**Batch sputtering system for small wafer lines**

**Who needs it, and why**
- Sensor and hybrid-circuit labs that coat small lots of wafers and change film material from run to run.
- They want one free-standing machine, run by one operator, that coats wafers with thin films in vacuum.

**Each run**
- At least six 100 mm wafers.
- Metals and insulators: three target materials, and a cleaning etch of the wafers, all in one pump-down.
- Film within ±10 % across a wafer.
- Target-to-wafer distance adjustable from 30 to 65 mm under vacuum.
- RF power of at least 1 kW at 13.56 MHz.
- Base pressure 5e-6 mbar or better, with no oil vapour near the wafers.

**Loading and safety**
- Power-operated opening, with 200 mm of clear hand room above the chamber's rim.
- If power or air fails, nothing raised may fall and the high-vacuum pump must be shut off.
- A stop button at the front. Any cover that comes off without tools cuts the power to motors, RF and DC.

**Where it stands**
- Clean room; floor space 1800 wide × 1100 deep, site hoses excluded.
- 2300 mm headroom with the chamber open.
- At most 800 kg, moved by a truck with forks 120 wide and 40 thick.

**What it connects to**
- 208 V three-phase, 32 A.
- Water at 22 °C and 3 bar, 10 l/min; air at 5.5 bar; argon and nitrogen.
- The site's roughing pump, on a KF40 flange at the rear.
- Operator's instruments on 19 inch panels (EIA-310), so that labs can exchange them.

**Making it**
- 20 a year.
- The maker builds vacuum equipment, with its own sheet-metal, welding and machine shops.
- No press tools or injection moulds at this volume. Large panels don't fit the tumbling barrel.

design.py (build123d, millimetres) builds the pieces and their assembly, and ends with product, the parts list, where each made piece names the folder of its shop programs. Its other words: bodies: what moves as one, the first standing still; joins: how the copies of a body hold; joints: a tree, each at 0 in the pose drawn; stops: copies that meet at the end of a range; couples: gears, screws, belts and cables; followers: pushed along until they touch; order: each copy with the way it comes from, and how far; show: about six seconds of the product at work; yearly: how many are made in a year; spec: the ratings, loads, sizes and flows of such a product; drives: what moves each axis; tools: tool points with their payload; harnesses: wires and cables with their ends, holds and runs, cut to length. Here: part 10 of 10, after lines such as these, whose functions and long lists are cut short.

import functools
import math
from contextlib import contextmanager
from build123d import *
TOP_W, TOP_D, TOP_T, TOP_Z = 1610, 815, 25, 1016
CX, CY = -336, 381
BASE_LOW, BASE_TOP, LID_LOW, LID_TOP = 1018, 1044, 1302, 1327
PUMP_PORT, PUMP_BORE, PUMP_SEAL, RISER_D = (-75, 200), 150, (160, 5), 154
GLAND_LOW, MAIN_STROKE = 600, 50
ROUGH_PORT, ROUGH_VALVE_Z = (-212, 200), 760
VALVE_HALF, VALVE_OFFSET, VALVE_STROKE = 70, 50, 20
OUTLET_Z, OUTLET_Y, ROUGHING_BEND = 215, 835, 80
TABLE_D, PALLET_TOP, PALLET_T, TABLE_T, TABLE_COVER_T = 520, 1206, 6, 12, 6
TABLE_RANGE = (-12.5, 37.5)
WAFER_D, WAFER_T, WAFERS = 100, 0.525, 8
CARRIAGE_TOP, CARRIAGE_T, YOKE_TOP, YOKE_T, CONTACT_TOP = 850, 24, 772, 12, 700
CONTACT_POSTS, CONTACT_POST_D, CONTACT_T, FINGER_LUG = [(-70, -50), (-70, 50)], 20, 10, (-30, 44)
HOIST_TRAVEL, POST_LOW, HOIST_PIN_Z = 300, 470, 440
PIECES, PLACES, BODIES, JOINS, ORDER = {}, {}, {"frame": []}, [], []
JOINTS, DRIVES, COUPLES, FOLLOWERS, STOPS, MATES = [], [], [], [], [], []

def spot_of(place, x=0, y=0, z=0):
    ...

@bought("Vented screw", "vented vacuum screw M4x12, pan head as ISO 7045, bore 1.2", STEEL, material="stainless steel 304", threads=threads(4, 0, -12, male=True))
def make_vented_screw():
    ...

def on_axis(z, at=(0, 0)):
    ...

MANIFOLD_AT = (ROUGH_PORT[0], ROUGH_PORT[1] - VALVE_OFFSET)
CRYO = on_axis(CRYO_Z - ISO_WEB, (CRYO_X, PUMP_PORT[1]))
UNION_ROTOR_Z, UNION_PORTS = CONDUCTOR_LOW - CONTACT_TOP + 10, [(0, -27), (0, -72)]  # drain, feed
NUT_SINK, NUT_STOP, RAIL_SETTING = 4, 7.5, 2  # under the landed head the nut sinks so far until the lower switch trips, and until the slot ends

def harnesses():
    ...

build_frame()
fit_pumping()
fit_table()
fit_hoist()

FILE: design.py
product = {
    "name": "Batch RF sputtering system",
    "yearly": 20,

    "pieces": {name: PIECES[name] for name in PLACES},
    "bodies": BODIES,
    "joins": JOINS,
    "joints": JOINTS,
    "stops": STOPS,
    "couples": COUPLES,
    "followers": FOLLOWERS,
    "drives": DRIVES,
    "tools": [{"on": "Pallet-1", "at": [CX, CY, PALLET_TOP], "payload_kg": 5}],
    "order": ORDER,
    "harnesses": harnesses(),
    "show": [
        {"move": {"hoist": HOIST_TRAVEL}, "seconds": 1.5},
        {"move": {"table turn": 180}, "seconds": 1},
        {"move": {"shutter": 90, "table lift": 30, "target selector": 72}, "seconds": 1},
        {"move": {"hoist": 0}, "seconds": 1.5},
        {"move": {"hoist nut": -NUT_SINK}, "seconds": 0.1},
        {"move": {"roughing valve": VALVE_STROKE}, "seconds": 0.3},
        {"move": {"roughing valve": 0}, "seconds": 0.3},
        {"move": {"main valve": MAIN_STROKE, "throttle": 90}, "seconds": 0.5},
        {"move": {"throttle": 10, "mode selector": -70, "RF power knob": -120, "load capacitor": 360, "tune capacitor": -360}, "seconds": 0.7},
        {"move": {"table turn": 540}, "seconds": 1.2, "steady": True},
    ],
    "spec": {
        "size": [TOP_W, 990, 1760],
        "grams": 650000,
        "mates": MATES,
        "vacuum": ["Chamber wall-1", "Base plate-1", "Top plate-1", "Valve drum-1"],
        "mbar": 3e-6,
        "wetted": ["Chamber wall-1", "Base plate-1", "Top plate-1", "Shutter-1", "Dark space shield-1", "Etch plate-1", "Pallet-1", "Gas manifold-1"],
        "meets": ["Ar plasma", "O2 plasma", "N2"],
        "wafer": WAFER_D,
        "rpm": 10,
        "volts": 208,
        "watts": 4500,
        "flows": [{"of": "air", "bar": 1, "in": spot_of(on_axis(BASE_TOP - 3, ROUGH_PORT)), "out": [CX + MANIFOLD_AT[0], OUTLET_Y - 5, OUTLET_Z], "open": {"roughing valve": VALVE_STROKE}, "shut": {"roughing valve": 0}, "bore": 20},
                  {"of": "argon", "bar": 1, "in": spot_of(on_axis(BASE_TOP + 10, (PUMP_PORT[0], PUMP_PORT[1] - 110))), "out": spot_of(CRYO, z=-20), "open": {"main valve": MAIN_STROKE, "throttle": 90}, "shut": {"main valve": 0}, "bore": 40},
                  {"of": "water", "bar": 4, "in": spot_of(on_axis(CONTACT_TOP - CONTACT_T + UNION_PORTS[1][1]), -40), "out": spot_of(on_axis(CONTACT_TOP - CONTACT_T + UNION_PORTS[0][1]), -40), "bore": 3}],
        "work": [{"drive": "hoist", "by": "motor", "out": "hoist", "travel": HOIST_TRAVEL, "newtons": 1900, "rated": 4000},
                 {"drive": "table lift", "by": "motor", "out": "table lift", "travel": TABLE_RANGE[1] - TABLE_RANGE[0], "newtons": 350, "rated": 1200},
                 {"drive": "main valve", "by": "fluid", "out": "main valve", "travel": MAIN_STROKE, "newtons": 2500, "rated": 3400},
                 {"drive": "roughing valve", "by": "fluid", "out": "roughing valve", "travel": VALVE_STROKE, "newtons": 140, "rated": 450}],
        "loads": [{"in": "Chamber wall-1", "bar": 1}, {"in": "Valve drum-1", "bar": 1}, {"in": "Table-1", "bar": 5}],
    },
}
